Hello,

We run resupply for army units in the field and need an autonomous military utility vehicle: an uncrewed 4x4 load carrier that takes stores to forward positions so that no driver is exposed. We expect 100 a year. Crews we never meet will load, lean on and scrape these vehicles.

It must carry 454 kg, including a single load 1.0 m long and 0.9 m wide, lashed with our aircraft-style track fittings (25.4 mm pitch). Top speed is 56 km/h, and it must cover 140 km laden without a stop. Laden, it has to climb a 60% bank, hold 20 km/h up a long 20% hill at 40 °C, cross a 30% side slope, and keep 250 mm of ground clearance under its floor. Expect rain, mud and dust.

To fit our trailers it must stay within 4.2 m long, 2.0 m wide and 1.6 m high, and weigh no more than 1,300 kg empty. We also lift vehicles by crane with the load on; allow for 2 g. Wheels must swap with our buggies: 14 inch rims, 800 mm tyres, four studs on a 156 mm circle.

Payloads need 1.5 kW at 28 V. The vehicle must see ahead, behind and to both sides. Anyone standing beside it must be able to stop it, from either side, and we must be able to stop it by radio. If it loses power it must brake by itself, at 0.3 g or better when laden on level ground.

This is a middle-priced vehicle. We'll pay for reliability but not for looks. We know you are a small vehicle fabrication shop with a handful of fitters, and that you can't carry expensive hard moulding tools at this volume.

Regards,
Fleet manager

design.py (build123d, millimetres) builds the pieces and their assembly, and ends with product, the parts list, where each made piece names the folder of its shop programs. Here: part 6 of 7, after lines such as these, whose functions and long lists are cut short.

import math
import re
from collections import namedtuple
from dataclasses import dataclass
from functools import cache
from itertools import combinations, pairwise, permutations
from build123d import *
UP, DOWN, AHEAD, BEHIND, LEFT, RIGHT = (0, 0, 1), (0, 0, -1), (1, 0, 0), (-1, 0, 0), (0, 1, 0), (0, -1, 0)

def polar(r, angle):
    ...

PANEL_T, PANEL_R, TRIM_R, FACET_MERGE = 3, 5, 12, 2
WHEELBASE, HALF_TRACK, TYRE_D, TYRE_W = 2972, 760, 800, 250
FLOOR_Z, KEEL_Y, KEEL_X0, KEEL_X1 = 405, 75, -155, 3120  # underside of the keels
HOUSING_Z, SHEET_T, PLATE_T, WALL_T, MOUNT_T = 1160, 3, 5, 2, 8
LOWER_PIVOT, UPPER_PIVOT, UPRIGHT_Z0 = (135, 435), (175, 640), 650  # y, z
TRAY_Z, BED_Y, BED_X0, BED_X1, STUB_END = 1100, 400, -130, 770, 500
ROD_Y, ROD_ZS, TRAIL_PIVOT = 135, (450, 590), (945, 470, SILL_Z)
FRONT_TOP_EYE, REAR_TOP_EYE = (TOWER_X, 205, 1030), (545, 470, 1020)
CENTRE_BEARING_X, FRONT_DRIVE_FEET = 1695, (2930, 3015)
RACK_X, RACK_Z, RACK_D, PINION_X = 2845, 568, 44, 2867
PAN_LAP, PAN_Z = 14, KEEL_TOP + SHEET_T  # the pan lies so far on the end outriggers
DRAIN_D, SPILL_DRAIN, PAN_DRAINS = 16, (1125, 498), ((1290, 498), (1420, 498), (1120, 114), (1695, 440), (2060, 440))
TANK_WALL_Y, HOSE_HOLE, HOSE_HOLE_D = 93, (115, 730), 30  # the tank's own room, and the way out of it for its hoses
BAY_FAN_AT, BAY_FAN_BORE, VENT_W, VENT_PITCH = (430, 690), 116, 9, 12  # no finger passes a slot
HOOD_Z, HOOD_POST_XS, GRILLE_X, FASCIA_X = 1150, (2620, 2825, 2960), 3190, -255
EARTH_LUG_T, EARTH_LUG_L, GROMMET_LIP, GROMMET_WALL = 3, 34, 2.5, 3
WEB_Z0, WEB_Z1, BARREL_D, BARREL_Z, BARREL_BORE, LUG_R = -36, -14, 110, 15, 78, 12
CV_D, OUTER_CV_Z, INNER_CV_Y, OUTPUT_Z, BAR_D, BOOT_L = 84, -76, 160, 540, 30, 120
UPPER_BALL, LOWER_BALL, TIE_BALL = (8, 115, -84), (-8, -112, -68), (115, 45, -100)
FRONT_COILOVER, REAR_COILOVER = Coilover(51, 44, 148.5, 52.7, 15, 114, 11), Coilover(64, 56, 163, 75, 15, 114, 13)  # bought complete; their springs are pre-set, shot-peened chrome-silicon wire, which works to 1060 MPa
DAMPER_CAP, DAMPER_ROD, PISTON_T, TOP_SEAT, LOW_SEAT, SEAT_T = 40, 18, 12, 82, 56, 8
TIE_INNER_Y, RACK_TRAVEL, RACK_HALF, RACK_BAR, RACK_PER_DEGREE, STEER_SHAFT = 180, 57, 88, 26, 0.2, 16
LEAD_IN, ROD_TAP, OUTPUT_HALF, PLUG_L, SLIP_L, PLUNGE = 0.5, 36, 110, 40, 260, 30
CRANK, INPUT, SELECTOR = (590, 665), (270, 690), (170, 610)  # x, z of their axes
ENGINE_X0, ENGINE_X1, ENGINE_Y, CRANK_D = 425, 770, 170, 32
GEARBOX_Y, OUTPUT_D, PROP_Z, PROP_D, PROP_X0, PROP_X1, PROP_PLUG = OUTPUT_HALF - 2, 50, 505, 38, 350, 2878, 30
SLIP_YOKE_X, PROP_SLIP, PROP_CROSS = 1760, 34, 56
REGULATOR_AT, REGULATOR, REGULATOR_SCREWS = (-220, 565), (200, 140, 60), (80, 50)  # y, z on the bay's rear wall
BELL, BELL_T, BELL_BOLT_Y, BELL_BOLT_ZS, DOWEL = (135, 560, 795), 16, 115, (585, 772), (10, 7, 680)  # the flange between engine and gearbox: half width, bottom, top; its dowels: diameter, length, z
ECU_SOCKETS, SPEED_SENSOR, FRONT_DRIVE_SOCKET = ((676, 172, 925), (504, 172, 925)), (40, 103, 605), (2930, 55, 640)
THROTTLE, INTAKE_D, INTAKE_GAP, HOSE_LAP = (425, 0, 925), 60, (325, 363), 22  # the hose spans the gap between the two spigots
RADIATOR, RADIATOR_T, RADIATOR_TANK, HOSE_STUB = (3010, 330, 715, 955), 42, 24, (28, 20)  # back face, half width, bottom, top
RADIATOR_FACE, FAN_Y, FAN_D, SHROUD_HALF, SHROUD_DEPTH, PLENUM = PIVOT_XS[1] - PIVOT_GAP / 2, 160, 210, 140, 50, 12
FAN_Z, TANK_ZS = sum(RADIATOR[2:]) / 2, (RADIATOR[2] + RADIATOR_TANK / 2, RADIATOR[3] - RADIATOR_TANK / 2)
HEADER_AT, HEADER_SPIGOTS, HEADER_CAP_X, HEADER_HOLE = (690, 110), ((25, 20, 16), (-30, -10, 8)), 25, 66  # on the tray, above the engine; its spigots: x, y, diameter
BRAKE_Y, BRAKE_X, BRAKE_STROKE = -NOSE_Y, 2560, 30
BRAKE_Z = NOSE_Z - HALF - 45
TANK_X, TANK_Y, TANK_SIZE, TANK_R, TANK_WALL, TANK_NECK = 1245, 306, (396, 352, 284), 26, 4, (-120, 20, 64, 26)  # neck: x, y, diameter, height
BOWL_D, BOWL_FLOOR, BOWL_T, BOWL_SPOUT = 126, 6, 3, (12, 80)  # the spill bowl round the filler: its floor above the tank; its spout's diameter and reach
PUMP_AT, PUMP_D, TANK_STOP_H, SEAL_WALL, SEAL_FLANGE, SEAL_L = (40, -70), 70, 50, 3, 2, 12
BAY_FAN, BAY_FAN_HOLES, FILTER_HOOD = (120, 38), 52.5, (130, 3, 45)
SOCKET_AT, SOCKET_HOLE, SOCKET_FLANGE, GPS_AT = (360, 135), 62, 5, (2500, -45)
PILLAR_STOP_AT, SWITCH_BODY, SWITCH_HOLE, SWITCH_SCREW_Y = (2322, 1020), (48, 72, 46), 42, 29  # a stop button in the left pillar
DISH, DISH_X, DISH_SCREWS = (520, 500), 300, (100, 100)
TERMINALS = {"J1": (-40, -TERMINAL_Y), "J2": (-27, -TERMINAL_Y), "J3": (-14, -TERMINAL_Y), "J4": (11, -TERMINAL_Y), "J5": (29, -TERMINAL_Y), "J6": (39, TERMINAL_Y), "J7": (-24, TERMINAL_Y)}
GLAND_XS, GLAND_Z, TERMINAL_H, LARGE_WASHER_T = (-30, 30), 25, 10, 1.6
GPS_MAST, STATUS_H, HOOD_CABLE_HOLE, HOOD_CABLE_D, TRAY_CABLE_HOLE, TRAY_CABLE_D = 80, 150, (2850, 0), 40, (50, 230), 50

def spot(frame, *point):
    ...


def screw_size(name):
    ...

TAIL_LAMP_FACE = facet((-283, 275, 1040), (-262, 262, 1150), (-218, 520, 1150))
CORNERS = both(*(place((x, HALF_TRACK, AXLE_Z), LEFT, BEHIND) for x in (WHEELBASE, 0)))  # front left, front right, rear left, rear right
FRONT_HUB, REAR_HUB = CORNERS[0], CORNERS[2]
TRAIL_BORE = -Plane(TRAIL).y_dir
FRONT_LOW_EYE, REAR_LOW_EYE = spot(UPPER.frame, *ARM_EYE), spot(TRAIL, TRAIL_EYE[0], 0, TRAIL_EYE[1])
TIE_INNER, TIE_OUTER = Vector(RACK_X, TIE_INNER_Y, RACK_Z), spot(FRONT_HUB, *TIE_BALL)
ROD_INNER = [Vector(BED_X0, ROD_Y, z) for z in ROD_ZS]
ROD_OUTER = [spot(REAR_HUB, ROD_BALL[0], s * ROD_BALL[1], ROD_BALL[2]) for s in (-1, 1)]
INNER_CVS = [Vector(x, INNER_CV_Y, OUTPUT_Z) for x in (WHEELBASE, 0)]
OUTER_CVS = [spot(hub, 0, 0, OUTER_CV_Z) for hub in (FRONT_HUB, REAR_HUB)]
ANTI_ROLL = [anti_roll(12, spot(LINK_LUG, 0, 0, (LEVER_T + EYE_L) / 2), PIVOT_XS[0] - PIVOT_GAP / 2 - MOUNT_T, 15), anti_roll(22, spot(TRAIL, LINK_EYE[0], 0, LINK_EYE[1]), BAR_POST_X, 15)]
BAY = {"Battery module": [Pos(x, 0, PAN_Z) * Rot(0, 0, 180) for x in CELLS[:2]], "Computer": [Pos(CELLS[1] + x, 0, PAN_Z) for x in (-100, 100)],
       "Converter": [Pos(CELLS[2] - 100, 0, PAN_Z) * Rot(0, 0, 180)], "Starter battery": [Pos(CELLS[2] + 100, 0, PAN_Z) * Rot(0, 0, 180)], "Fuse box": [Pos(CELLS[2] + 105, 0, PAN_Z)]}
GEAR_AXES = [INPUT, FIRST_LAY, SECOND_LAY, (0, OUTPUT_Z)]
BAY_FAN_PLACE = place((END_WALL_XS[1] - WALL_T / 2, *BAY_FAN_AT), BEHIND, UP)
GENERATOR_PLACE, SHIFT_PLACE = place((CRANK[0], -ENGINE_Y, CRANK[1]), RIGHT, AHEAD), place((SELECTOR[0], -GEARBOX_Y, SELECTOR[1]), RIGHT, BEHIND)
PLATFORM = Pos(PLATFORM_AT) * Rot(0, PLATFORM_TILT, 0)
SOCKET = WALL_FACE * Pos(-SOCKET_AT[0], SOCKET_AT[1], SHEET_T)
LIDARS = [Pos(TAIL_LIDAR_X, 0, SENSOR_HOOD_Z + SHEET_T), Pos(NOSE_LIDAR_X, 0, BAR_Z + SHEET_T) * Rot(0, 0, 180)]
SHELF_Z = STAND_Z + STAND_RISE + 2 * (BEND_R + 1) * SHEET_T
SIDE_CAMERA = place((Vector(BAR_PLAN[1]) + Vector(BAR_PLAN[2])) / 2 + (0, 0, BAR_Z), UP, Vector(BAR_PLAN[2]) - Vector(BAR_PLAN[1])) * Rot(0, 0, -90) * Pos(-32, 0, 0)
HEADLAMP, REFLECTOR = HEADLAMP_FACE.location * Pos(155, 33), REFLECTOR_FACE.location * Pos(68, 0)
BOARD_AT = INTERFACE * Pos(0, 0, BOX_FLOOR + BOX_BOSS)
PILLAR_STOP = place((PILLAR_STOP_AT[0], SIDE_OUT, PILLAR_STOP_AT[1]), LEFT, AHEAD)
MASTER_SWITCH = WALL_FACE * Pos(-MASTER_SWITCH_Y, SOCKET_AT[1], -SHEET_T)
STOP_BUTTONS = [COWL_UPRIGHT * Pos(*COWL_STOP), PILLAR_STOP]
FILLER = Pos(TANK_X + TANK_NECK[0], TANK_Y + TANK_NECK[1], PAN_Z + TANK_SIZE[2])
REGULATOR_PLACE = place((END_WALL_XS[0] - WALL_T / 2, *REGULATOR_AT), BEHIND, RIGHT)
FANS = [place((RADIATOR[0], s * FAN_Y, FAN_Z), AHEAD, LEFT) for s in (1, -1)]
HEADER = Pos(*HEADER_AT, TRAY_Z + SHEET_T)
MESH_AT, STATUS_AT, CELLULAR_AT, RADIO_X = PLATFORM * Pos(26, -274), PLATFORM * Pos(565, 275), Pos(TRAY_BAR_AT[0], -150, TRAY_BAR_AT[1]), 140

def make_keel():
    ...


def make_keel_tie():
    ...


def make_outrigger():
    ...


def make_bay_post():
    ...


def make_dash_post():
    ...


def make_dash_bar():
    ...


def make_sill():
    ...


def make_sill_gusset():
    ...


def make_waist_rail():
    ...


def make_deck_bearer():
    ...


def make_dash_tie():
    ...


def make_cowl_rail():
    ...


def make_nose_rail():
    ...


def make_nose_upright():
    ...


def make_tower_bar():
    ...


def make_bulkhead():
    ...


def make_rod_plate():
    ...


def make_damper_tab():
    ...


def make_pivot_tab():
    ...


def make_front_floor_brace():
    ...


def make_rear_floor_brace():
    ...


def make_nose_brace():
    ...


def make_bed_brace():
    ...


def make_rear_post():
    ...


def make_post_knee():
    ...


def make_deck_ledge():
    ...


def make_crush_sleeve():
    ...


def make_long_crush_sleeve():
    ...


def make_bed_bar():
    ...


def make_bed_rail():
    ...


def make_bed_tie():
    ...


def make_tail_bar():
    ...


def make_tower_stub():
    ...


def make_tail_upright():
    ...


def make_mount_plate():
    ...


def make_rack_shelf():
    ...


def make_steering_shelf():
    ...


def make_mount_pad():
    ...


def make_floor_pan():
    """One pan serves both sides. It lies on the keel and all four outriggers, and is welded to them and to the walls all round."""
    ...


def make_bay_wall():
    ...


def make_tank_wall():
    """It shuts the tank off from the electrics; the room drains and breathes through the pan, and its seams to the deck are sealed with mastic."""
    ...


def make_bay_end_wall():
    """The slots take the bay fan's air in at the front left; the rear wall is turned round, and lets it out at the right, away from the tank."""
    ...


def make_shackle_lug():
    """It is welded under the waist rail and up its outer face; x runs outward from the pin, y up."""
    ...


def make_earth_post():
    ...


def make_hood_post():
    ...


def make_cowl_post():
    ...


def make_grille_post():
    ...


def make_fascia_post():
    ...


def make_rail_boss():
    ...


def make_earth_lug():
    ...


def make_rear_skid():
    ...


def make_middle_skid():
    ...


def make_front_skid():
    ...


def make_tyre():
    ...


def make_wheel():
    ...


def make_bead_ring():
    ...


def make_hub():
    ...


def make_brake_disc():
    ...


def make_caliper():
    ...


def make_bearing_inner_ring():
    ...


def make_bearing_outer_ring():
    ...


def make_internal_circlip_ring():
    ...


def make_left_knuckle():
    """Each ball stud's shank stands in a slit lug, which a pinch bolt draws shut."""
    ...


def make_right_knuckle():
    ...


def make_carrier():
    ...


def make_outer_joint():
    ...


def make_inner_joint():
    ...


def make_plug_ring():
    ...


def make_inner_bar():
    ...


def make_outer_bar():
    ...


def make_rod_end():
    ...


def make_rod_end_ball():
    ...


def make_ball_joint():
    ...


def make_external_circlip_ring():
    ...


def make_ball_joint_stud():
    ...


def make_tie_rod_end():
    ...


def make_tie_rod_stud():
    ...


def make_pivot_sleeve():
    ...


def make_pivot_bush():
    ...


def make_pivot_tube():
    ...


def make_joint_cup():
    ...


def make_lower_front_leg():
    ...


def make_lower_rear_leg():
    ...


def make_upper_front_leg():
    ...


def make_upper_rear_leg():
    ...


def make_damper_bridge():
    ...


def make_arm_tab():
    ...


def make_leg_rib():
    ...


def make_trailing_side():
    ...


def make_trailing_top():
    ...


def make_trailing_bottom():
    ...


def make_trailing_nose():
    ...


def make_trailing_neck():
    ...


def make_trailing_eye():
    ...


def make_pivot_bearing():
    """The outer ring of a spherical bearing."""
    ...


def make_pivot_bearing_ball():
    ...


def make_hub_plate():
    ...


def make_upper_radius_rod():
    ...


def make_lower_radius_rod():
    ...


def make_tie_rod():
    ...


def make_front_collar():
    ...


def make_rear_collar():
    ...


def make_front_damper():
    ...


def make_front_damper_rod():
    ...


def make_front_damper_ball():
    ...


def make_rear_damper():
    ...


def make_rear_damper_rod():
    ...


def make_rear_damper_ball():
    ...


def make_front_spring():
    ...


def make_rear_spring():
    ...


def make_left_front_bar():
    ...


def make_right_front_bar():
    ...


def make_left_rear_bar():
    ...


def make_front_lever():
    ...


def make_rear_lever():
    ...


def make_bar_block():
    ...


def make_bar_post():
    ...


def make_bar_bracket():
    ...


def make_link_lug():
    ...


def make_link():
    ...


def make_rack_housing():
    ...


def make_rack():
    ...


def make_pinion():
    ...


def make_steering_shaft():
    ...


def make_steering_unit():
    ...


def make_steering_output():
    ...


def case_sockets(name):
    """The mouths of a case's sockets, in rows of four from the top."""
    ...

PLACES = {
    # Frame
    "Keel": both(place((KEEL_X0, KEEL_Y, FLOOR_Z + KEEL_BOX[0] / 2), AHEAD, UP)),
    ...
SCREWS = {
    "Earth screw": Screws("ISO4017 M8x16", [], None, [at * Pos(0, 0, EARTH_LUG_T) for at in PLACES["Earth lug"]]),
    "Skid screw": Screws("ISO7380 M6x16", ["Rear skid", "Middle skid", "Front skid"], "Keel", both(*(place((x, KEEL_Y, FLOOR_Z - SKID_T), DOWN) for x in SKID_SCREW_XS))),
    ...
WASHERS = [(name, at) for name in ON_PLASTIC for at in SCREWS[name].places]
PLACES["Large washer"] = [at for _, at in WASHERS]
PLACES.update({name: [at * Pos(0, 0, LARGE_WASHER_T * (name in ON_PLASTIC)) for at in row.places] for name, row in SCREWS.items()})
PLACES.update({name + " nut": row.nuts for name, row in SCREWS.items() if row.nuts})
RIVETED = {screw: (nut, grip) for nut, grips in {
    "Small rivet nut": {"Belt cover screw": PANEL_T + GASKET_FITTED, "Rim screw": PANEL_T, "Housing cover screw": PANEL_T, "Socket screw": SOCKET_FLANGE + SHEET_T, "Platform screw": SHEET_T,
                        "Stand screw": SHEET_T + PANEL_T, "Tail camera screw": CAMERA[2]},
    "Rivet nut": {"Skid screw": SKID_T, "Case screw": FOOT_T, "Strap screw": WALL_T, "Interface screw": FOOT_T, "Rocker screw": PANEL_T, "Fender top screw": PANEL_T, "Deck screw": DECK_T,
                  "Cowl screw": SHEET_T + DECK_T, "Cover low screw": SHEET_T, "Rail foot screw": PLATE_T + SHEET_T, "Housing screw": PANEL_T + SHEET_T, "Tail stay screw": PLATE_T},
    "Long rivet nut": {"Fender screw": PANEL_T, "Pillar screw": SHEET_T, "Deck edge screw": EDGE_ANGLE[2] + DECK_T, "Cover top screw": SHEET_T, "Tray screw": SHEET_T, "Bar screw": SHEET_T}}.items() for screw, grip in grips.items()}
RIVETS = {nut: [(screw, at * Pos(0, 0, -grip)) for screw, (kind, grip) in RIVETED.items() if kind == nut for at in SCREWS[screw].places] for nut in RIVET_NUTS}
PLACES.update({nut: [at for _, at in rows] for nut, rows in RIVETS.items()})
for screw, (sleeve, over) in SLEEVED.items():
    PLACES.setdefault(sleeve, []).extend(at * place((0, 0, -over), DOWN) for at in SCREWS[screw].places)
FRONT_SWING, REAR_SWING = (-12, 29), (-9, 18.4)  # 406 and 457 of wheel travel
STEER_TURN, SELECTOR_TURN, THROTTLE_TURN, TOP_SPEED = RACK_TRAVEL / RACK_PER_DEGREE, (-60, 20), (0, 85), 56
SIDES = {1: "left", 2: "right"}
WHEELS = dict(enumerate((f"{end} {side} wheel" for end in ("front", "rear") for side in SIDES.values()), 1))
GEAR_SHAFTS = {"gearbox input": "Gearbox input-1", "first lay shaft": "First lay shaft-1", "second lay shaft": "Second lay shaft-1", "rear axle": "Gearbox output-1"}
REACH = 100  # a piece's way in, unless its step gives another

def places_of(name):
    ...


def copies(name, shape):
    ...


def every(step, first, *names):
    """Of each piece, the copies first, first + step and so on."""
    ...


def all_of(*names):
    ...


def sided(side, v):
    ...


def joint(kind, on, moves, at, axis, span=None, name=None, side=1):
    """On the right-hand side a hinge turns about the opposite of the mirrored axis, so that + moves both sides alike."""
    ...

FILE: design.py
def mechanism():
    """The joints, and the balls that close the suspension's and the half shafts' loops."""
    joints = [
        joint("hinge", "frame", "steering shaft", (PINION_X, 0, RACK_Z), UP, [-STEER_TURN, STEER_TURN], "steering"),
        joint("slide", "frame", "rack", (RACK_X, 0, RACK_Z), RIGHT, [-RACK_TRAVEL, RACK_TRAVEL]),
        joint("hinge", "frame", "crank", (CRANK[0], 0, CRANK[1]), LEFT), joint("hinge", "frame", "front axle", (WHEELBASE, 0, OUTPUT_Z), LEFT),
        *(joint("hinge", "frame", name, (x, 0, z), LEFT) for name, (x, z) in zip(GEAR_SHAFTS, GEAR_AXES)),
        joint("hinge", "frame", "propeller shaft", (CENTRE_BEARING_X, 0, PROP_Z), AHEAD),
        joint("slide", "frame", "brake pushrod", (BRAKE_X, BRAKE_Y, BRAKE_Z), AHEAD, [0, BRAKE_STROKE], "brake"),
        joint("hinge", "frame", "shift shaft", SHIFT_PLACE.position, RIGHT, list(SELECTOR_TURN), "gear selector"),
        joint("hinge", "frame", "throttle valve", PLACES["Throttle valve"][0].position, LEFT, list(THROTTLE_TURN), "throttle"),
        *(joint("hinge", "frame", name, at.position, AHEAD) for name, at in zip(("fan", "right fan"), FANS)), joint("hinge", "frame", "bay fan", BAY_FAN_PLACE.position, AHEAD)]
    loops, stops, springs = [], [], []
    for s, side in SIDES.items():
        add_joint = lambda *row: joints.append(joint(*row, side=s))
        close = lambda a, b, at: loops.append({"between": [a, b], "type": "ball", "at": sided(s, at)})
        lower, upper, knuckle, trailing = (f"{side} {name}" for name in ("lower wishbone", "upper wishbone", "knuckle", "trailing arm"))
        joints.append({**joint("hinge", "frame", lower, (WHEELBASE, *LOWER_PIVOT), AHEAD, list(FRONT_SWING), side=s), "holds_by": "load"})  # the wheel's load moves it against the coil-over
        add_joint("hinge", "frame", upper, (WHEELBASE, *UPPER_PIVOT), AHEAD, [-13.4, 32.4])
        add_joint("ball", lower, knuckle, spot(FRONT_HUB, *LOWER_BALL), UP)
        add_joint("ball", "rack", f"{side} tie rod", TIE_INNER, TIE_OUTER - TIE_INNER)
        joints.append(joint("ball", "frame", trailing, sided(s, TRAIL_PIVOT), LEFT, {"turn": list(REAR_SWING)}))
        close(knuckle, upper, spot(FRONT_HUB, *UPPER_BALL))
        close(f"{side} tie rod", knuckle, TIE_OUTER)
        for level, inner, outer in zip(("lower", "upper"), ROD_INNER, ROD_OUTER):
            add_joint("ball", "frame", f"{side} {level} radius rod", inner, outer - inner)
            close(f"{side} {level} radius rod", trailing, outer)
        for k, (end, carrier, arm, top, low, c) in enumerate((("front", knuckle, upper, FRONT_TOP_EYE, FRONT_LOW_EYE, FRONT_COILOVER), ("rear", trailing, trailing, REAR_TOP_EYE, REAR_LOW_EYE, REAR_COILOVER))):
            damper, damper_rod_, inner, outer, wheel = (f"{end} {side} {name}" for name in ("damper", "damper rod", "inner bar", "outer bar", "wheel"))
            way = (Vector(top) - low).normalized()
            joints.append(joint("hinge", carrier, wheel, CORNERS[2 * k + s - 1].position, LEFT))
            add_joint("ball", "frame", damper, top, way)
            add_joint("slide", damper, damper_rod_, low, way, [-c.droop, c.bump])
            add_joint("ball", f"{end} axle", inner, INNER_CVS[k], OUTER_CVS[k] - INNER_CVS[k])
            add_joint("slide", inner, outer, OUTER_CVS[k], INNER_CVS[k] - OUTER_CVS[k], [-PLUNGE / 5, PLUNGE])
            bar, lever_, link = ANTI_ROLL[k], f"{end} {side} lever", f"{end} {side} link"
            joints.append(joint("hinge", "frame", lever_, sided(s, bar.block), LEFT))
            add_joint("ball", lever_, link, bar.top, UP)
            close(link, arm, bar.low)
            close(damper_rod_, arm, low)
            close(outer, wheel, OUTER_CVS[k])
            stops += [{"joint": damper_rod_, "at": at, "between": every(2, s, f"{end.title()} damper rod", f"{end.title()} damper")} for at in (-c.droop, c.bump)]
            springs.append({"copy": f"{end.title()} spring-{s}", "from": [damper, sided(s, Vector(top) - way * TOP_SEAT)], "to": [damper_rod_, sided(s, low + way * LOW_SEAT)]})
    return {"joints": joints, "loops": loops, "stops": stops, "springs": springs}


def geared(follows, drive, ratio, follower, driver):
    return {"follows": follows, "drive": drive, "ratio": ratio, "between": [follower, driver], "unit": True}


def drive(name, fixed, moving, rated, peak, speed, k=1, **more):
    return {"joint": name, "by": [f"{fixed}-{k}", f"{moving}-{k}"], "rated": rated, "peak": peak, "speed": speed, **more}


def over_ruts(*lifts):
    """Degrees of the front wishbones and stroke of the rear dampers, left and right."""
    return dict(zip(("left lower wishbone", "right lower wishbone", "rear left damper rod", "rear right damper rod"), lifts))


# ---------------------------------------------------------------- order of assembly

def way_of(copy, way):
    """A direction as given for the left-hand copy, or one of the copy's own axes ("z", "-x")."""
    name, _, k = copy.rpartition("-")
    if isinstance(way, str):
        return list(getattr(Plane(places_of(name)[int(k) - 1]), way[-1] + "_dir") * (-1 if way[0] == "-" else 1))
    return sided(2 if int(k) % 2 == 0 or name.startswith("Right") else 1, way)


def step(what, way, travel=REACH, like=None):
    """way may also be a list of moves; like is the copy whose side and axes count."""
    like = like or what[0]
    return {"put": what, "path": [way_of(like, move) for move in way]} if isinstance(way, list) else {"put": what, "from": way_of(like, way), "travel": travel}


def put(way, *names, travel=REACH):
    """Each copy of the pieces, or each copy named, in a step of its own."""
    return [step([copy], way, travel) for name in names for copy in ([name] if name not in PLACES else all_of(name))]


def fasten(*names):
    """Screws, bolts and nuts go in along their own axes."""
    length = lambda name: screw_size(name)[2] if name in SCREWS else 25
    washers = lambda name: [f"Large washer-{k}" for k, (screw, _) in enumerate(WASHERS, 1) if screw == name]
    return [s for name in names for s in put("z", *washers(name), name, travel=length(name if name in PLACES else name.rpartition("-")[0]) + 5)]


def rivets(*screws):
    """The rivet nuts for these screws, set after coating; those that come the same way go in one step."""
    lots = {}
    for nut, rows in RIVETS.items():
        for k, (screw, at) in enumerate(rows, 1):
            if screw in screws:
                lots.setdefault((screw, *(round(c, 3) for c in Plane(at).z_dir)), []).append(f"{nut}-{k}")
    return [step(lot, "z", 25) for lot in lots.values()]


def unit(way, *names, k=1, travel=REACH):
    return [step([f"{name}-{k}" for name in names], way, travel)]


def aside(name, steps, way, like, travel=REACH):
    """Builds a group on the bench, then puts it in."""
    return [{"group": name, "steps": steps}, step(["@" + name], way, travel, like)]


def screwed_end(end, ball_, nut):
    return aside(end, [{"put": [end, ball_]}, *put("z", f"Jam nut-{nut}", travel=45)], "-z", end, 45)


def rod_end(k):
    return screwed_end(f"Rod end-{k}", f"Rod end ball-{k}", k)


def frame_order():
    return [
        *put(UP, "Keel-1", "Keel tie", "Keel-2", "Outrigger", "Mount plate", "Bulkhead", "Rack shelf", "Rod plate", "Tail upright", "Front floor brace", "Rear floor brace", "Mount pad"),
        *put(BEHIND, "Pivot tab"), *put(UP, "Floor pan", "Tank stop", "Bar post", "Bay post", "Dash post"), *put(LEFT, "Sill", "Sill gusset", "Waist rail", "Shackle lug"),
        *put(UP, "Bay wall", "Bay end wall", "Tank wall", "Deck bearer", "Dash tie", "Dash bar", "Cowl rail", "Nose upright", "Steering shelf", "Nose rail", "Tower bar", "Nose brace", "Hood post"),
        *put(AHEAD, "Grille post"), *put(UP, "Rear post", "Bed bar", "Tail bar", "Bed rail", "Bed tie", "Tower stub", "Rail boss"), *put(AHEAD, "Cowl post"), *put(LEFT, "Damper tab"), *put(BEHIND, "Bed brace", "Fascia post", "Post knee", "Bar bracket"),
        *put(UP, "Deck ledge", "Earth post"), *put("-z", "Crush sleeve", "Long crush sleeve", travel=60), *rivets(*(screw for screw in RIVETED if RIVETED[screw][0] != "Small rivet nut" and screw != "Bar screw"))]


def power_order():
    gearbox = unit([(-DOWEL[1] - 1, 0, 0), (0, 0, 700)], "Gearbox", "Gearbox input", "First lay shaft", "Second lay shaft", "Gearbox output", "Gearbox pinion")
    mounts = lambda *ks: [s for k in ks for s in (*put(UP, f"Rubber mount-{k}"), *fasten(*every(4, k, "Rubber mount screw")))]
    gearbox[0]["aside"] = {"Rear propeller shaft-1": [PROP_SLIP - 2, 0, 0]}
    return [
        *put([(-60, 0, 0), (0, 0, 700)], "Charge regulator"), *fasten("Regulator screw"), *unit([(0, 0, 1), (0, 600, 0)], "Front drive", "Front drive output", "Front drive pinion"), *fasten("Front drive screw"),
        *put(BEHIND, "Front propeller shaft", travel=3100), *fasten("Yoke screw"), *put(UP, "Centre bearing", travel=400), *fasten("Centre bearing screw"), *put(BEHIND, "Rear propeller shaft", travel=2000),
        *mounts(3, 4), *unit([(-330, 0, 0), (0, 0, 700)], "Engine", "Crankshaft"), *fasten("Engine screw"), *mounts(1, 2), *gearbox, *fasten("Bell screw", "Gearbox screw", "Rear yoke screw"),
        *unit("z", "Shift motor", "Shift shaft"), *fasten("Shift motor screw"), *unit("z", "Generator", "Generator rotor", travel=70), *fasten("Generator screw", "Rotor bolt"),
        *unit(BEHIND, "Throttle body", "Throttle valve"), *fasten("Throttle screw"),
        *put(LEFT, "Belt back plate", travel=130), *rivets("Belt cover screw"), *fasten("Engine plate screw", "Gearbox plate screw"), *put(LEFT, "Drive pulley", "Driven pulley", travel=105),
        *fasten("Drive pulley bolt", "Driven pulley bolt"), {"put": ["Drive belt-1"], "in_place": "wound"},  # the endless belt is rolled over the opened sheaves
        *put(LEFT, "Belt gasket", "Belt cover", travel=140), *fasten("Belt cover screw"), *put([(0, 90, 0), (0, 0, -100), (0, 400, 0)], "Belt inlet duct"), *put(LEFT, "Belt outlet duct", travel=300),
        *put(UP, "Silencer"), *fasten("Silencer screw"), *put(AHEAD, "Exhaust gasket", travel=40),
        *aside("exhaust", [*put(UP, "Exhaust pipe"), *put(BEHIND, "Exhaust flange", "Exhaust bellows", travel=30)], [(28, 0, 0), (0, 0, 60), (0, -60, 0), (900, 0, 0)], "Exhaust pipe-1"), *fasten("Exhaust screw"),
        {"put": ["Exhaust wrap-1"], "in_place": "wound"}, *put([(-HOSE_LAP - 3, 0, 0), (0, 0, 400)], "Airbox"),
        *unit(LEFT, "Rack housing", "Rack", "Pinion", travel=400), *fasten("Rack screw"), *put([(0, 0, 200), (0, 500, 0)], "Steering shaft"), *unit([(0, 0, 48), (0, -500, 0)], "Steering unit", "Steering output"), *fasten("Steering unit screw"),
        *aside("radiator", [*put(UP, "Radiator"), *(s for k in SIDES for s in unit(BEHIND, "Fan shroud", "Fan", k=k)), *fasten("Fan screw")], RIGHT, "Radiator-1", 800), *fasten("Radiator screw"),
        *aside("brake", [*unit(UP, "Brake actuator", "Brake pushrod"), *put(AHEAD, "Master cylinder"), *fasten("Master cylinder screw")], RIGHT, "Brake actuator-1"), *fasten("Brake actuator screw")]


def wheel_end(c, carrier):
    hub = aside(f"hub {c}", [*put("z", f"Hub-{c}"), *put("-z", *every(4, c, "Wheel stud"), f"Brake disc-{c}"), *fasten(*every(4, c, "Disc screw"))], "z", f"Hub-{c}")
    steps = [*put("z", carrier), *unit("z", "Bearing outer ring", "Bearing inner ring", k=c), *put("z", f"Bearing circlip-{c}"), *hub, *put("x", f"Caliper-{c}"), *fasten(*every(4, c, "Caliper screw"))]
    return [*unit(LEFT, "Inner joint", "Plug ring", "Inner bar", "Outer bar", "Outer joint", k=c), *aside(f"wheel end {c}", steps, LEFT, f"Hub-{c}", 120), *fasten(f"Axle washer-{c}", f"Axle nut-{c}")]


def wishbone_order(level, s, first):
    rear, front = every(4, first, "Pivot sleeve")
    steps = [*put(UP, f"{level} front leg-{s}"), *put("z", f"Joint cup-{first}", front)]
    if level == "Upper":
        tabs = [*put(UP, f"Damper bridge-{s}"), *put(BEHIND, f"Arm tab-{s}"), *put(AHEAD, f"Arm tab-{s + 2}")]
        steps += aside(f"bridge {s}", tabs, "-z", f"Damper bridge-{s}")
    steps += [*put(BEHIND, f"{level} rear leg-{s}"), *[*put(UP, f"Link lug-{s}"), *put(DOWN, *every(2, s, "Leg rib"))] * (level == "Upper"),
              *put("z", rear, *every(4, first, "Pivot bush"), *every(4, first, "Pivot tube")), *unit("-z", "Ball joint", "Ball joint stud", k=first), *put("z", f"Joint circlip-{first}")]
    return aside(f"{level.lower()} wishbone {s}", steps, [(0, 0, 82), (0, 400, 0)] if level == "Upper" else DOWN, f"Tie rod-{s}", 60)


def coilover_order(end, s, way):
    return [step(every(2, s, *(f"{end} {part}" for part in ("damper", "damper rod", "damper ball", "spring", "collar"))), way)]


def gear_order(s):
    tie_rod = [*put(UP, f"Tie rod-{s}"), *rod_end(8 + s), *screwed_end(f"Tie rod end-{s}", f"Tie rod stud-{s}", 18 + s)]
    arm = [*put(UP, f"Trailing side-{s}"), *put(tuple(-TRAIL_BORE), f"Trailing nose-{s}", f"Trailing top-{s}", f"Trailing bottom-{s}", f"Trailing side-{s + 2}"), *put(LEFT, f"Hub plate-{s}"),
           *put("z", f"Trailing neck-{s}", f"Trailing eye-{s}"), *unit("z", "Pivot bearing", "Pivot bearing ball", k=s)]
    rods = [x for level, k in (("Lower", s), ("Upper", s + 2))
            for x in aside(f"{level.lower()} radius rod {s}", [*put(UP, f"{level} radius rod-{s}"), *rod_end(k), *rod_end(k + 4)], DOWN if k == s else [(0, 0, 80), (-400, 0, 0)], f"Carrier-{s}", 50)]
    return [*wheel_end(s, f"{SIDES[s].title()} knuckle-1"), *aside(f"tie rod {s}", tie_rod, [(0, 0, 150), (-300, 0, 0)], f"Tie rod-{s}"), *wishbone_order("Lower", s, s), *wishbone_order("Upper", s, s + 2),
            *fasten(*every(2, s, "Pinch bolt", "Pinch bolt nut")), *wheel_end(s + 2, f"Carrier-{s}"), *coilover_order("Rear", s, LEFT), *aside(f"trailing arm {s}", arm, DOWN, f"Carrier-{s}"), *rods]


def anti_roll_order():
    steps = []
    for k, end in enumerate(("Front", "Rear")):
        steps += aside(f"{end.lower()} bar", [*unit(UP, f"Left {end.lower()} bar", f"Right {end.lower()} bar"), *put(LEFT, f"Bar block-{2 * k + 1}", f"Bar block-{2 * k + 2}", travel=150)], [(-40, 0, 0), (0, 0, 900) if k else (0, 300, 0)], f"{end} lever-1")
        steps += [*fasten(f"{end} block screw"), *put([(0, 20, 0), (-40, 0, -60), (0, 500, 0)] if k else LEFT, f"{end} lever", travel=30)]
    steps += [*put(BEHIND, "Bar washer"), *fasten("Bar end screw")]
    for c in WHEELS:
        first = 10 + c + 2 * (c > 2)
        steps += aside(f"link {c}", [*put(UP, f"Link-{c}"), *rod_end(first), *rod_end(first + 2)], UP, f"Link-{c}", 60)
    return steps + fasten("Link screw", "Link bolt", "Link bolt nut", "Front lever screw", "Rear lever screw")

def bay_order():
    box = [*put(UP, "Interface box", "Interface board"), *fasten("Board screw", "Gland"), *put(UP, "Lid gasket", "Interface lid"), *fasten("Lid screw")]
    return [*put(AHEAD, "Loom grommet", "Wall grommet", travel=12), *put(UP, "Earth lug"), *fasten("Earth screw"),
            *unit("z", "Bay fan frame", "Bay fan", travel=60), *put(AHEAD, "Bay fan filter", travel=60), *(step([screw], [(60, 0, 0), (0, 500, 0)], like="Bay fan-1") for screw in all_of("Bay fan screw")),
            *put(UP, *BAY, "Fuel tank", "Tank strap", travel=400), *unit(UP, "Fuel pump", "Pump seal", travel=400),
            *aside("interface", box, UP, "Interface box-1", 400), *fasten("Case screw", "Strap screw", "Interface screw"),
            *aside("rear deck", [*put(UP, "Seam bar", "Rear deck"), *fasten(*every(2, 1, "Seam screw"))], UP, "Rear deck-1", 60), *put(UP, "Spill bowl"), *unit(UP, "Fuel cap", "Cap seal"),
            *aside("front deck", [*put(UP, "Hatch frame", "Front deck"), *fasten("Hatch frame screw")], UP, "Front deck-1", 30), *put(UP, "Middle deck", "Deck hatch", "Deck edge", "Long track", "Short track", travel=30),
            *fasten(*every(2, 2, "Seam screw"), "Deck edge screw", "Deck screw", "Long track screw", "Rear track screw", "Front track screw", "Hatch screw"),
            *put(LEFT, "Bay cover", "Front bay cover"), *fasten("Cover top screw", "Cover low screw"), *put(LEFT, "Shackle"), *put(BEHIND, "Shackle pin", travel=70),
            {"put": all_of("Sill clamp"), "in_place": "opened"}]


def sensor_head(k):
    return [*put(UP, f"Lidar guard-{k}"), *unit("-x", "Lidar base", "Lidar", k=k), *fasten(*every(2, k, "Lidar screw"))]


def lamp_order(panel, lamps, screws):
    return [*put(UP, panel), *put("z", *lamps), *fasten(screws)]


def stop_button(k):
    return [*unit("-z", "Stop station", "Stop mushroom", k=k, travel=40), *fasten(*every(2, k, "Stop screw"))]


def tail_order():
    platform = [*put(UP, "Platform", "Satellite antenna", "Mesh antenna"), *unit(UP, "Status post", "Status lens"), *fasten("Dish screw", "Mesh antenna screw", "Status post screw")]
    tray = [*put(UP, "Tail tray", "Guard hoop"), *rivets("Rim screw", "Platform screw", "Stand screw"), *put(UP, "Tray grommet", travel=12), *put(UP, "Header tank"), *fasten("Hoop screw", "Header screw"),
            *aside("tray bar", [*put(UP, "Tray bar", "Cellular antenna"), *fasten("Cellular screw")], BEHIND, "Tray bar-1"), *fasten("Tray bar screw")]
    hood = aside("tail sensor hood", [*put(UP, "Tail sensor hood"), *sensor_head(1)], UP, "Tail sensor hood-1")
    cowl = [*put(UP, "Tail cowl"), *stop_button(1)]
    return [*aside("tray", tray, UP, "Tail tray-1", 300), *fasten("Tray screw", "Airbox screw"), *put(UP, "Belt air filter"),
            *put(RIGHT, "Radio case"), *put(LEFT, "Vapour canister"), *fasten("Radio screw", "Canister screw"), *aside("platform", platform, UP, "Platform-1"), *fasten("Platform screw"),
            *aside("tail panel", lamp_order("Tail panel", ["Left tail lamp", "Right tail lamp"], "Tail lamp screw"), "z", "Tail panel-1"), *put(UP, "Tail sensor stand"), *rivets("Tail camera screw"), *fasten("Stand screw"),
            *put(UP, "Tail camera"), *fasten("Tail camera screw"), *hood, *fasten("Sensor hood screw"), *aside("cowl", cowl, UP, "Tail cowl-1"), *fasten("Cowl screw", "Cowl top screw"),
            *put("z", "Left quarter", "Right quarter"), *fasten("Rim screw", "Rocker screw"), *put(BEHIND, "Fascia"), *fasten("Fascia screw")]


def nose_order():
    bar = [*put(UP, "Sensor bar"), *sensor_head(2), *put(DOWN, "Nose camera", "Side camera"), *fasten("Nose camera screw", "Side camera screw")]
    cover = [*put(UP, "Housing cover"), *unit(UP, "Gps mast", "Gps antenna"), *fasten("Gps screw")]
    pillar = [*put(UP, "Left pillar"), *stop_button(2)]
    wall = [*put(UP, "Housing wall"), *rivets("Socket screw", "Housing cover screw"), *put("z", "Socket plate", "Payload socket"), *put("-z", "Master switch", travel=40), *fasten("Socket screw", "Master switch screw")]
    return [*aside("housing wall", wall, [(-60, 0, 0), (0, 0, 400)], "Housing wall-1"), *aside("housing cover", cover, UP, "Housing cover-1"), *fasten("Housing screw", "Housing cover screw"),
            *aside("left pillar", pillar, LEFT, "Left pillar-1"), *put(LEFT, "Right pillar"), *fasten("Pillar screw"), *aside("hood", lamp_order("Hood", ["Headlamp"], "Headlamp screw"), "z", "Hood-1"), *fasten("Hood screw"), *put(UP, "Hood grommet", "Hood spacer", travel=12),
            *put(UP, "Sensor strut"), *rivets("Bar screw"), *fasten("Strut screw"), *aside("sensor bar", bar, UP, "Sensor bar-1"), *fasten("Bar screw"), *put(AHEAD, "Grille"), *fasten("Grille screw"),
            *put(LEFT, "Left fender", "Right fender"), *fasten("Fender screw", "Fender top screw"), *put("z", "Reflector")]


def guard_order():
    def rail(s):
        steps = [*put(UP, f"Lower rail-{s}", *every(2, s, "Rail plate"), f"Upper rail-{s}"), *put(DOWN, f"Rail foot-{s}"), *put(BEHIND, f"Rail lug-{s}", f"Rail stay-{s}"), *put("z", f"Rail plug-{s}", *every(2, s, "Lower rail plug"))]
        return aside(f"rail {s}", steps, UP, f"Upper rail-{s}", 200)

    def bumper(end, k, way, *top):
        steps = [*put(UP, f"{end} bumper plate"), *put(way, f"{end} ear", f"Bumper foot-{k}", f"{end} tie"), *put(LEFT, f"Left {end.lower()} leg", f"Right {end.lower()} leg"), *top,
                 *put("z", *(f"{name}-{first + 2 * k + n}" for name, first in (("Rail plug", 1), ("Bumper plug", -1)) for n in (0, 1)))]
        return aside(f"{end.lower()} bumper", steps, way, f"{end} tie-1", 250)

    return [*put(UP, "Rail stand", travel=160), *rail(1), *rail(2), *fasten("Rail foot screw", "Rail lug screw"),
            *bumper("Tail", 1, BEHIND, *put(UP, "Tail bow"), *put(AHEAD, "Tail stay")), *fasten("Tail bumper bolt", "Tail stay screw"), *put("z", "Tail bumper bolt nut", travel=20), *bumper("Nose", 2, AHEAD, *put(UP, "Nose hoop"), *put("z", "Nose skid")), *fasten("Nose bumper bolt", "Nose bumper bolt nut"),
            *put(DOWN, "Rear skid", "Middle skid", "Front skid"), *fasten("Skid screw")]


def wheel_order(c):
    return aside(f"wheel {c}", [*unit("z", "Wheel", "Bead ring", k=c), *put("z", f"Tyre-{c}", travel=260)], LEFT, f"Wheel-{c}", 260)


PIVOT_BOLTS = ("Tie rod bolt", "Top eye bolt", "Arm eye bolt", "Low eye bolt", "Inner rod bolt", "Trailing bolt")
ORDER = [*frame_order(), *power_order(), *gear_order(1), *gear_order(2),
         *(s for first in WHEELS for s in put([(93, 0, 0), (0, 0, 60 if first > 2 else -60)], *every(4, first, "Pivot bolt"))), *fasten("Pivot bolt nut", "Carrier screw", "Outer rod bolt"),
         *anti_roll_order(), *(s for side in SIDES for s in coilover_order("Front", side, (0, 2, 1))), *(s for bolt in PIVOT_BOLTS for s in (*fasten(bolt), *put("z", bolt + " nut", travel=36))),
         *bay_order(), *tail_order(), *nose_order(), *guard_order(), *(s for c in WHEELS for s in wheel_order(c)), *fasten("Wheel nut")]


# ---------------------------------------------------------------- cables and hoses

def cable(d, *corners, finish="black rubber"):
    """Straight runs between the corners, with round bends. A corner is a point on the frame, or (body, point)."""
    bodies_, points = zip(*((c[0], Vector(c[1])) if len(c) == 2 else ("frame", Vector(c)) for c in map(tuple, corners)))
    through = []
    for k, (a, b) in enumerate(pairwise(points)):
        way, length, last = (b - a).normalized(), (b - a).length, k == len(points) - 2
        bend = min(4 * d, length / (1 if k == 0 or last else 2))
        for body, at in ((bodies_[k], a + way * bend * (k > 0)), (bodies_[k + 1], b - way * bend * (not last))):
            if not through or (at - Vector(through[-1][1])).length > 1:
                through.append([body, list(at), list(way)])
    return {"d": d, "finish": finish, "through": through}


def cores(d, finishes, *corners):
    """Single cores side by side, one for each finish."""
    points, found = [Vector(c) for c in corners], []
    for k, finish in enumerate(finishes):
        shift = Vector(1, 1, 1) * 0.75 * d * (k - (len(finishes) - 1) / 2)
        square = lambda p, q: p + shift - (q - p).normalized() * shift.dot((q - p).normalized())
        found.append(cable(d, square(*points[:2]), *(p + shift for p in points[1:-1]), square(*points[:-3:-1]), finish=finish))
    return found


def plug(case, k, copy=1):
    return spot(BAY[case][copy - 1], *case_sockets(case)[k])


def lane(start, y, z, x):
    """From a socket into the tunnel, up to a lane and along it to x."""
    return [start, (start.X, y, start.Z), (start.X, y, z), (x, y, z)]


def across_bay(d, start, end, z, y=40):
    """From socket to socket along the tunnel."""
    ys = [math.copysign(y, p.Y) for p in (start, end)]
    return cable(d, start, (start.X, ys[0], start.Z), (start.X, ys[0], z), (end.X, ys[1], z), (end.X, ys[1], end.Z), end)


def behind(at, *depths):
    return [spot(at, 0, 0, -k) for k in depths]


def to_tail(start, y, z, k):
    """Under the tray and up through its grommet, as the k-th of a bundle."""
    x, hole_y = TRAY_CABLE_HOLE[0] + polar(14, 45 * k)[0], TRAY_CABLE_HOLE[1] + polar(14, 45 * k)[1]
    return [*lane(start, y, z, 930), (850, hole_y - 48, 1000 + 8 * k), (330, hole_y - 48, 1000 + 8 * k), (200, hole_y, 1000 + 8 * k), (x, hole_y, 1000 + 8 * k), (x, hole_y, TRAY_Z + 40)]


def to_nose(start, y, z, k):
    """Under the hood and up through its grommet."""
    x, hole_y = HOOD_CABLE_HOLE[0] + polar(10, 90 * k)[0], HOOD_CABLE_HOLE[1] + polar(10, 90 * k)[1]
    return [*lane(start, y, z, 2440), (2620, hole_y, 1080), (x, hole_y, 1080), (x, hole_y, HOOD_Z + 60)]


def brake_lines(s):
    on = lambda body, *points: [(f"{SIDES[s]} {body}", sided(s, p)) for p in points]
    port, y = (BRAKE_X + 60 + 20 * s, BRAKE_Y, BRAKE_Z - 18), 70 * (3 - 2 * s)
    front = [port, (port[0], BRAKE_Y, 770), sided(s, (2660, 215, 715)), *on("upper wishbone", (2740, 300, 650), (2825, 520, 590)), *on("knuckle", *(spot(FRONT_HUB, 152, 0, z) for z in (-150, WEB_Z1 + 2)))]
    port = (BRAKE_X + 20 + 20 * s, BRAKE_Y, BRAKE_Z - 48)
    rear = [port, (port[0], BRAKE_Y, 700), (2480, y, 610), (940, y, 610), sided(s, (850, 440, 530)),
            *on("trailing arm", (700, 470, 470), (330, 520, 450), (60, 560, 520), (-160, 560, 550), *(spot(REAR_HUB, 146, 0, z) for z in (-160, WEB_Z1 + 2)))]
    return [cable(6, *front), cable(6, *rear)]


def coolant_pipe(s):
    """The left one brings hot coolant to the top tank, the right one takes it back from the bottom."""
    z, d, end = TANK_ZS[2 - s], HOSE_STUB[0], RADIATOR[0] - HOSE_STUB[1]
    corners = (ENGINE_X1, 42, 565), (2470, 42, 565), (2650, 45, z), (2880, 45, z), (2935, 0, z), (end, 0, z)
    return cable(d, *(sided(s, p) for p in corners))


def through_wall(k):
    """The k-th of the tank's lines, from its room out through the rear wall's grommet."""
    dy, dz = polar(6, 120 * k)
    return [(x, HOSE_HOLE[0] + dy, HOSE_HOLE[1] + dz) for x in (1150, 960)]


def board_lead(terminal, gland):
    """The cores of a gland's cable, under the lid to one of the interface board's terminals."""
    (x, y), start = TERMINALS[terminal], spot(PLACES["Gland"][gland], 0, 0, 24)
    over = spot(BOARD_AT, x, y, 2 * TERMINAL_H + 1)
    return cable(2.5, start, start + (0, 32, 0), (start.X, start.Y + 43, over.Z), over, spot(BOARD_AT, x, y, TERMINAL_H))


GREEN, LOW, MIDDLE, TOP = "#3fb59a rubber", 692, 714, 738  # the lanes' heights
PHASES, PLUS_MINUS = ["black rubber"] * 3, ["red rubber", "black rubber"]
EARTH_ENDS = [spot(at, EARTH_LUG_L, 0, 6) for at in PLACES["Earth lug"]]
GLANDS = [spot(at, 0, 0, 24) for at in PLACES["Gland"]]
REGULATOR_OUT, REGULATOR_IN = (spot(REGULATOR_PLACE, s * (REGULATOR[0] / 2 - 28), 0, REGULATOR[2] + 18) for s in (-1, 1))
PUMP = PLACES["Fuel pump"][0]
CANISTER_PORTS = [spot(PLACES["Vapour canister"][0], 116, -30, z) for z in (-25, -55)]
HEADER_PORTS = [spot(HEADER, x, y, -22) for x, y, _ in HEADER_SPIGOTS]
SWITCH_BACK = SWITCH_BODY[2]
# Supply rails:
#   48 V: the generator's three phases (3 x 16 mm2) go to the charge regulator, which holds 56 V and 90 A at most at any engine speed. It and both battery modules (150 A fuses) are joined by
#     pairs of 35 mm2 cores, and feed the converter (65 A) and through its fused outputs both computers (15 A each). These give each lidar 24 V, cameras and beacon 12 V, and the satellite terminal 48 V,
#     on power cores beside the Ethernet pairs.
#   28 V, 75 A: converter; feeds the payload socket (2 x 16 mm2, 80 A fuse) and the radio case.
#   12 V, 150 A: starter battery, charged by the alternator and the converter (60 A, 2 x 16 mm2); through the fuse box (2 x 50 mm2) it feeds the starter and ECU, fuel pump (5 A), lamps (7 A),
#     front drive's coil (2 A), bay fan and interface board (1 A each), steering unit (50 A) and both fans (15 A each), and behind the two stop contactors the brake actuator (25 A), shift motor (5 A) and ignition.
#     Battery and engine are strapped to the frame, which is the starter's return; every other cable holds its own return core.
# Each actuator has its own driver and sensors, and takes its commands by a CAN pair that runs with its supply, from the interface board by way of the fuse box.
# The ECU's loom brings it supply, ignition, start and CAN; the ECU drives the throttle and reads the gearbox's speed sensor. The front drive's lead holds its coil and its speed sensor.
# Stop loop: both buttons and the radio's stop receiver lie in series with the board's watchdog relay; when it opens, the contactors drop, the ignition stops and the brake's spring applies; the steering stays alive.
# The master switch opens the fuse box's main contactor, and with it the battery modules' own.
# The looms are tied to the frame every 300 and end in sealed plugs; ties and plugs aren't drawn
CABLES = [
    *cores(9, PHASES, spot(GENERATOR_PLACE, 30, -103, 70), (780, -240, CRANK[1] - 103), (860, REGULATOR_IN.Y, REGULATOR_IN.Z), REGULATOR_IN),
    *cores(12, PLUS_MINUS, *lane(plug("Battery module", 1), -58, MIDDLE + 4, 940), (880, -100, MIDDLE + 4), (880, REGULATOR_OUT.Y, REGULATOR_OUT.Z), REGULATOR_OUT),
    *cores(12, PLUS_MINUS, plug("Battery module", 0), (1262, -55, 673), (1678, -55, 673), plug("Battery module", 1, 2)),
    *cores(12, PLUS_MINUS, plug("Battery module", 0, 2), (1712, -60, 673), (1900, -60, 673), (1994, -80, 588), plug("Converter", 3)),
    across_bay(8, plug("Converter", 2), plug("Computer", 7, 2), 630), across_bay(8, plug("Converter", 6), plug("Computer", 7), 610),
    *cores(10, PLUS_MINUS, plug("Converter", 0), (2096, -85, 588), (2160, -100, 665), (2245, -100, 665), (2245, -100, 628), plug("Starter battery", 1)),
    *cores(14, PLUS_MINUS, plug("Starter battery", 0), (2279, -60, 628), (2267, 60, 608), plug("Fuse box", 2)),
    cable(12, plug("Starter battery", 2), (2211, -KEEL_Y, 628), (2211, -KEEL_Y, EARTH_ENDS[0].Z), EARTH_ENDS[0]),
    cable(12, EARTH_ENDS[1], (865, KEEL_Y, EARTH_ENDS[1].Z), (850, 130, 580), (830, 140, 650), (ENGINE_X1, 140, 650)),
    cable(4, plug("Fuse box", 12), (2199, 110, 506), (2182, 90, 540), (2182, 90, 665), (2290, 340, 665), (2330, 340, 665), (2330, BAY_FAN_AT[0] - BAY_FAN[0] / 2, 665)),
    cable(14, *lane(plug("Fuse box", 0), 40, TOP, 900), (850, 20, 790), (773, 20, 790), finish="red rubber"),
    cable(12, *lane(plug("Fuse box", 14), 22, LOW, 900), (810, 172, 800), (760, 172, 925), ECU_SOCKETS[0]),
    cable(5, SPEED_SENSOR, (40, 150, 605), (200, 150, 605), (385, 150, 600), (385, 150, 820), (440, 172, 925), ECU_SOCKETS[1]),
    cable(6, *lane(plug("Fuse box", 15), 52, MIDDLE, 2420), (2500, 85, 715), (2880, 60, 715), (*FRONT_DRIVE_SOCKET[:2], 715), FRONT_DRIVE_SOCKET),
    cable(16, *lane(plug("Fuse box", 3), 72, LOW, 2500), (2660, 85, 877), (PINION_X - 44, 85, 877)),
    cable(10, *lane(plug("Fuse box", 7), -HOSE_HOLE[0], HOSE_HOLE[1], 2410), (2480, -40, 770), (2480, -40, BRAKE_Z - 62), (2480, BRAKE_Y + 44, BRAKE_Z - 62)),
    cable(5, (BRAKE_X + 120, BRAKE_Y + 40, BRAKE_Z), (BRAKE_X + 120, -65, BRAKE_Z), (BRAKE_X - 45, -60, BRAKE_Z - 62), (BRAKE_X - 45, BRAKE_Y + 44, BRAKE_Z - 62)),
    *(cable(8, *lane(plug("Fuse box", 6), 15 - 10 * s, MIDDLE, 2450), *(sided(s, p) for p in ((2700, 20, 755), (2820, 70, 755), (2930, FAN_Y, 755), (2940, FAN_Y, 765), spot(FANS[0], 0, -42, -SHROUD_DEPTH)))) for s in SIDES),
    cable(8, *lane(plug("Fuse box", 4), -20, LOW, 900), (850, -60, 640), (850, -200, 510), (420, -200, 510), (385, -138, 565), spot(SHIFT_PLACE, -164, 45, 30)),
    cable(6, *lane(plug("Fuse box", 5), 74, TOP, 960), (935, 95, TOP), *through_wall(1)[::-1], (1285, 112, 760), (1285, 150, 770), spot(PUMP, 0, -30, 18)),
    cable(6, (520, 172, 950), (470, 172, 950), (470, 140, 992), (470, -130, 992), (413, -130, 925), (413, -88, 925)),
    cable(12, plug("Fuse box", 8), (2199, 85, 540), (2090, 85, GLANDS[1].Z), GLANDS[1]),
    cable(12, plug("Computer", 6, 2), (1812, 85, 619), (1930, 85, 560), (2030, 85, GLANDS[0].Z), GLANDS[0]),
    *(board_lead(terminal, int(terminal != "J5")) for terminal in TERMINALS),
    cable(6, plug("Computer", 6), (1612, 105, 619), (1744, 105, 619), plug("Computer", 4, 2)),
    *cores(10, PLUS_MINUS, *lane(plug("Converter", 1), -58, MIDDLE, 2440), (2440, 200, 880), (2470, SOCKET_AT[0], 1075), *behind(SOCKET, 120, 40)),
    *(cable(5, *lane(plug("Fuse box", 8 + s), 56 - 8 * s, LOW, 2440), sided(s, (2480, 230, 760)), sided(s, (2640, 230, 1050)), *(sided(s, p) for p in behind(HEADLAMP, 60, 0))) for s in SIDES),
    *(cable(5, *lane(plug("Fuse box", 11 if s == 1 else 1), 70 - 10 * s, LOW, 930), *(sided(s, p) for p in ((900, 345, 800), (810, 345, 1045), (300, 295, 1045), (-190, 270, 1030), *behind(TAIL_LAMP_FACE.location * Pos(88, 110), 40, 0)))) for s in SIDES),
    cable(7, *to_nose(plug("Computer", 0, 2), 36, TOP, 0), (2930, -60, 1289), (3010, -90, 1289), spot(LIDARS[1], 0, 90, 34), spot(LIDARS[1], 0, 56, 34), finish=GREEN),
    cable(7, *to_nose(plug("Computer", 1, 2), 48, TOP, 2), spot(PLACES["Nose camera"][0], -100, 0, 27), spot(PLACES["Nose camera"][0], -47, 0, 27), finish=GREEN),
    *(cable(7, *to_nose(plug("Computer", 1 + s, 2), 48 + 12 * s, TOP, 2 * s - 1), *(sided(s, spot(SIDE_CAMERA, x, 0, -30)) for x in (-100, -40)), finish=GREEN) for s in SIDES),
    cable(5, *lane(plug("Computer", 5, 2), 26, MIDDLE, GPS_AT[0] - 40), (GPS_AT[0] - 40, GPS_AT[1], 900), (GPS_AT[0] - 40, GPS_AT[1], HOUSING_Z + PANEL_T + GPS_MAST + 7)),
    cable(7, *to_tail(plug("Computer", 0), 38, MIDDLE, 4), (-120, 60, 1140), (-190, 60, SHELF_Z + 27), spot(PLACES["Tail camera"][0], -47, -60, 27)),
    cable(7, *to_tail(plug("Computer", 1), 50, MIDDLE, 3), (-110, 130, 1150), (-150, 90, 1299), spot(LIDARS[0], 0, 90, 34), spot(LIDARS[0], 0, 56, 34)),
    cable(9, *to_tail(plug("Computer", 2), 62, MIDDLE, 5), (-5, 90, 1150), (-5, 30, 1225), spot(PLATFORM, -95, 0, -25), spot(PLATFORM, -45, 0, 10), spot(PLATFORM, DISH_X - 170, 0, 10), finish="grey rubber"),
    cable(5, *to_tail(plug("Computer", 3), 74, MIDDLE, 0), (300, 160, 1225), (480, 250, 1235), *behind(STATUS_AT * Pos(-14, 0, SHEET_T), 40, 0)),
    cable(7, *lane(plug("Computer", 4), -40, TOP, 950), (920, -345, 770), (830, -350, 980), (RADIO_X + 120, -350, 980)),
    cable(8, *lane(plug("Converter", 7), -72, TOP, 965), (935, -358, 770), (825, -362, 1005), (RADIO_X + 120, -362, 1005)),
    cable(5, (60, -315, 1000), (60, -230, 1000), (50, -230, TRAY_Z + 60), *behind(MESH_AT * Pos(14, 0, SHEET_T), 60, 0)),
    cable(5, (40, -315, 1000), (40, -238, 1000), (40, -238, TRAY_Z + 60), spot(CELLULAR_AT, 60, 0, 23), spot(CELLULAR_AT, 24, 0, 23)),
    cable(8, plug("Fuse box", 13), (2233, 95, 506), *lane(Vector(2250, 95, 560), 4, LOW, 2420), (2420, 440, 900), *behind(MASTER_SWITCH * Pos(10, 0), 130, SWITCH_BACK)),
    cable(6, *behind(MASTER_SWITCH * Pos(-10, -20), SWITCH_BACK, 80), (2372, 470, 1014), *behind(PILLAR_STOP * Pos(10, 25), 85, SWITCH_BACK)),
    cable(6, *behind(PILLAR_STOP * Pos(10, 8), SWITCH_BACK, 150), (2430, 380, 1012), (2430, 10, TOP), (940, 10, TOP), (905, -335, 810), (815, -335, 1020), (802, -335, 1080), *behind(STOP_BUTTONS[0] * Pos(10, -15), 72, SWITCH_BACK)),
    cable(6, *behind(STOP_BUTTONS[0] * Pos(10, 15), SWITCH_BACK, 66), (800, -360, 1110), (805, -355, 1030), (RADIO_X + 120, -340, 1030)),
    # Fuel feed; tank vent to the canister, and its purge line to the plenum; the spill bowl's drain, which ends in the open under the pan
    cable(8, spot(PUMP, 16, 0, 18), (1345, TANK_Y + PUMP_AT[1], 770), (1345, 118, 770), (1290, 120, 730), *through_wall(0), (860, 125, 760), (780, 115, 850), (675, 115, 850)),
    cable(8, spot(PUMP, -16, 0, 18), (1235, TANK_Y + PUMP_AT[1], 770), (1235, 115, 775), *through_wall(2), (880, 320, 800), (800, 325, 1020), (330, 325, 1020), (310, *tuple(CANISTER_PORTS[0])[1:]), CANISTER_PORTS[0]),
    cable(8, CANISTER_PORTS[1], (300, *tuple(CANISTER_PORTS[1])[1:]), (340, 170, 970), (470, 135, 940), (470, 110, 940)),
    cable(BOWL_SPOUT[0], spot(FILLER, 0, BOWL_SPOUT[1], 13), (*SPILL_DRAIN, FILLER.position.Z + 13), (*SPILL_DRAIN, PAN_Z - SHEET_T)),
    # Coolant: the header tank feeds the pump's inlet, and the head bleeds into it
    cable(16, HEADER_PORTS[0], HEADER_PORTS[0] - (0, 0, 90), (810, 85, 900), (830, 85, 690), (ENGINE_X1, 85, 690)), cable(8, HEADER_PORTS[1], (*tuple(HEADER_PORTS[1])[:2], 1020)),
    *(coolant_pipe(s) for s in SIDES), *(line for s in SIDES for line in brake_lines(s))]


if __name__ == "__main__":
    assembly = Compound(children=[
        *copies("Keel", make_keel()),  # Keel
        *copies("Keel tie", make_keel_tie()),  # Keel tie
        *copies("Outrigger", make_outrigger()),  # Outrigger
        *copies("Bay post", make_bay_post()),  # Bay post
        *copies("Dash post", make_dash_post()),  # Dash post
        *copies("Dash bar", make_dash_bar()),  # Dash bar
        *copies("Sill", make_sill()),  # Sill
        *copies("Waist rail", make_waist_rail()),  # Waist rail
        *copies("Deck bearer", make_deck_bearer()),  # Deck bearer
        *copies("Dash tie", make_dash_tie()),  # Dash tie
        *copies("Cowl rail", make_cowl_rail()),  # Cowl rail
        *copies("Nose rail", make_nose_rail()),  # Nose rail
        *copies("Nose upright", make_nose_upright()),  # Nose upright
        *copies("Tower bar", make_tower_bar()),  # Tower bar
        *copies("Front floor brace", make_front_floor_brace()),  # Front floor brace
        *copies("Rear floor brace", make_rear_floor_brace()),  # Rear floor brace
        *copies("Nose brace", make_nose_brace()),  # Nose brace
        *copies("Bed brace", make_bed_brace()),  # Bed brace
        *copies("Rear post", make_rear_post()),  # Rear post
        *copies("Post knee", make_post_knee()),  # Post knee
        *copies("Bed bar", make_bed_bar()),  # Bed bar
        *copies("Bed rail", make_bed_rail()),  # Bed rail
        *copies("Bed tie", make_bed_tie()),  # Bed tie
        *copies("Tail bar", make_tail_bar()),  # Tail bar
        *copies("Tower stub", make_tower_stub()),  # Tower stub
        *copies("Tail upright", make_tail_upright()),  # Tail upright
        *copies("Deck ledge", make_deck_ledge()),  # Deck ledge
        *copies("Crush sleeve", make_crush_sleeve()),  # Crush sleeve
        *copies("Long crush sleeve", make_long_crush_sleeve()),  # Long crush sleeve
        *copies("Earth post", make_earth_post()),  # Earth post
        *copies("Hood post", make_hood_post()),  # Hood post
        *copies("Grille post", make_grille_post()),  # Grille post
        *copies("Fascia post", make_fascia_post()),  # Fascia post
        *copies("Cowl post", make_cowl_post()),  # Cowl post
        *copies("Rail boss", make_rail_boss()),  # Rail boss
        *copies("Sill gusset", make_sill_gusset()),  # Sill gusset
        *copies("Bulkhead", make_bulkhead()),  # Bulkhead
        *copies("Rod plate", make_rod_plate()),  # Rod plate
        *copies("Damper tab", make_damper_tab()),  # Damper tab
        *copies("Pivot tab", make_pivot_tab()),  # Pivot tab
        *copies("Mount plate", make_mount_plate()),  # Mount plate
        *copies("Mount pad", make_mount_pad()),  # Mount pad
        *copies("Rack shelf", make_rack_shelf()),  # Rack shelf
        *copies("Steering shelf", make_steering_shelf()),  # Steering shelf
        *copies("Floor pan", make_floor_pan()),  # Floor pan
        *copies("Bay wall", make_bay_wall()),  # Bay wall
        *copies("Bay end wall", make_bay_end_wall()),  # Bay end wall
        *copies("Tank wall", make_tank_wall()),  # Tank wall
        *copies("Shackle lug", make_shackle_lug()),  # Shackle lug
        *copies("Rear skid", make_rear_skid()),  # Rear skid
        *copies("Middle skid", make_middle_skid()),  # Middle skid
        *copies("Front skid", make_front_skid()),  # Front skid
        *copies("Earth lug", make_earth_lug()),  # Earth lug
        *copies("Lower front leg", make_lower_front_leg()),  # Lower front leg
        *copies("Lower rear leg", make_lower_rear_leg()),  # Lower rear leg
        *copies("Upper front leg", make_upper_front_leg()),  # Upper front leg
        *copies("Upper rear leg", make_upper_rear_leg()),  # Upper rear leg
        *copies("Damper bridge", make_damper_bridge()),  # Damper bridge
        *copies("Trailing nose", make_trailing_nose()),  # Trailing nose
        *copies("Upper radius rod", make_upper_radius_rod()),  # Upper radius rod
        *copies("Tie rod", make_tie_rod()),  # Tie rod
        *copies("Link", make_link()),  # Link
        *copies("Front lever", make_front_lever()),  # Front lever
        *copies("Rear lever", make_rear_lever()),  # Rear lever
        *copies("Bar block", make_bar_block()),  # Bar block
        *copies("Lower radius rod", make_lower_radius_rod()),  # Lower radius rod
        *copies("Arm tab", make_arm_tab()),  # Arm tab
        *copies("Leg rib", make_leg_rib()),  # Leg rib
        *copies("Trailing side", make_trailing_side()),  # Trailing side
        *copies("Trailing top", make_trailing_top()),  # Trailing top
        *copies("Trailing bottom", make_trailing_bottom()),  # Trailing bottom
        *copies("Trailing neck", make_trailing_neck()),  # Trailing neck
        *copies("Hub plate", make_hub_plate()),  # Hub plate
        *copies("Link lug", make_link_lug()),  # Link lug
        *copies("Bar post", make_bar_post()),  # Bar post
        *copies("Bar bracket", make_bar_bracket()),  # Bar bracket
        *copies("Brake disc", make_brake_disc()),  # Brake disc
        *copies("Pivot sleeve", make_pivot_sleeve()),  # Pivot sleeve
        *copies("Joint cup", make_joint_cup()),  # Joint cup
        *copies("Trailing eye", make_trailing_eye()),  # Trailing eye
        *copies("Pivot bush", make_pivot_bush()),  # Pivot bush
        *copies("Pivot tube", make_pivot_tube()),  # Pivot tube
        *copies("Hub", make_hub()),  # Hub
        *copies("Left knuckle", make_left_knuckle()),  # Left knuckle
        *copies("Right knuckle", make_right_knuckle()),  # Right knuckle
        *copies("Carrier", make_carrier()),  # Carrier
        *copies("Front spring", make_front_spring()),  # Front spring
        *copies("Rear spring", make_rear_spring()),  # Rear spring
        *copies("Tyre", make_tyre()),  # Tyre
        *copies("Wheel", make_wheel()),  # Wheel
        *copies("Bead ring", make_bead_ring()),  # Bead ring
        *copies("Caliper", make_caliper()),  # Caliper
        *copies("Bearing inner ring", make_bearing_inner_ring()),  # Bearing inner ring
        *copies("Bearing outer ring", make_bearing_outer_ring()),  # Bearing outer ring
        *copies("Bearing circlip", make_internal_circlip_ring()),  # Bearing circlip
        *copies("Outer joint", make_outer_joint()),  # Outer joint
        *copies("Inner joint", make_inner_joint()),  # Inner joint
        *copies("Plug ring", make_plug_ring()),  # Plug ring
        *copies("Inner bar", make_inner_bar()),  # Inner bar
        *copies("Outer bar", make_outer_bar()),  # Outer bar
        *copies("Rod end", make_rod_end()),  # Rod end
        *copies("Rod end ball", make_rod_end_ball()),  # Rod end ball
        *copies("Pivot bearing", make_pivot_bearing()),  # Pivot bearing
        *copies("Pivot bearing ball", make_pivot_bearing_ball()),  # Pivot bearing ball
        *copies("Ball joint", make_ball_joint()),  # Ball joint
        *copies("Ball joint stud", make_ball_joint_stud()),  # Ball joint stud
        *copies("Joint circlip", make_external_circlip_ring()),  # Joint circlip
        *copies("Tie rod end", make_tie_rod_end()),  # Tie rod end
        *copies("Tie rod stud", make_tie_rod_stud()),  # Tie rod stud
        *copies("Front damper", make_front_damper()),  # Front damper
        *copies("Front collar", make_front_collar()),  # Front collar
        *copies("Front damper rod", make_front_damper_rod()),  # Front damper rod
        *copies("Front damper ball", make_front_damper_ball()),  # Front damper ball
        *copies("Rear damper", make_rear_damper()),  # Rear damper
        *copies("Rear collar", make_rear_collar()),  # Rear collar
        *copies("Rear damper rod", make_rear_damper_rod()),  # Rear damper rod
        *copies("Rear damper ball", make_rear_damper_ball()),  # Rear damper ball
        *copies("Rack housing", make_rack_housing()),  # Rack housing
        *copies("Rack", make_rack()),  # Rack
        *copies("Pinion", make_pinion()),  # Pinion
        *copies("Steering shaft", make_steering_shaft()),  # Steering shaft
        *copies("Steering unit", make_steering_unit()),  # Steering unit
        *copies("Steering output", make_steering_output()),  # Steering output
        *copies("Left front bar", make_left_front_bar()),  # Left front bar
        *copies("Right front bar", make_right_front_bar()),  # Right front bar
        *copies("Left rear bar", make_left_rear_bar()),  # Left rear bar
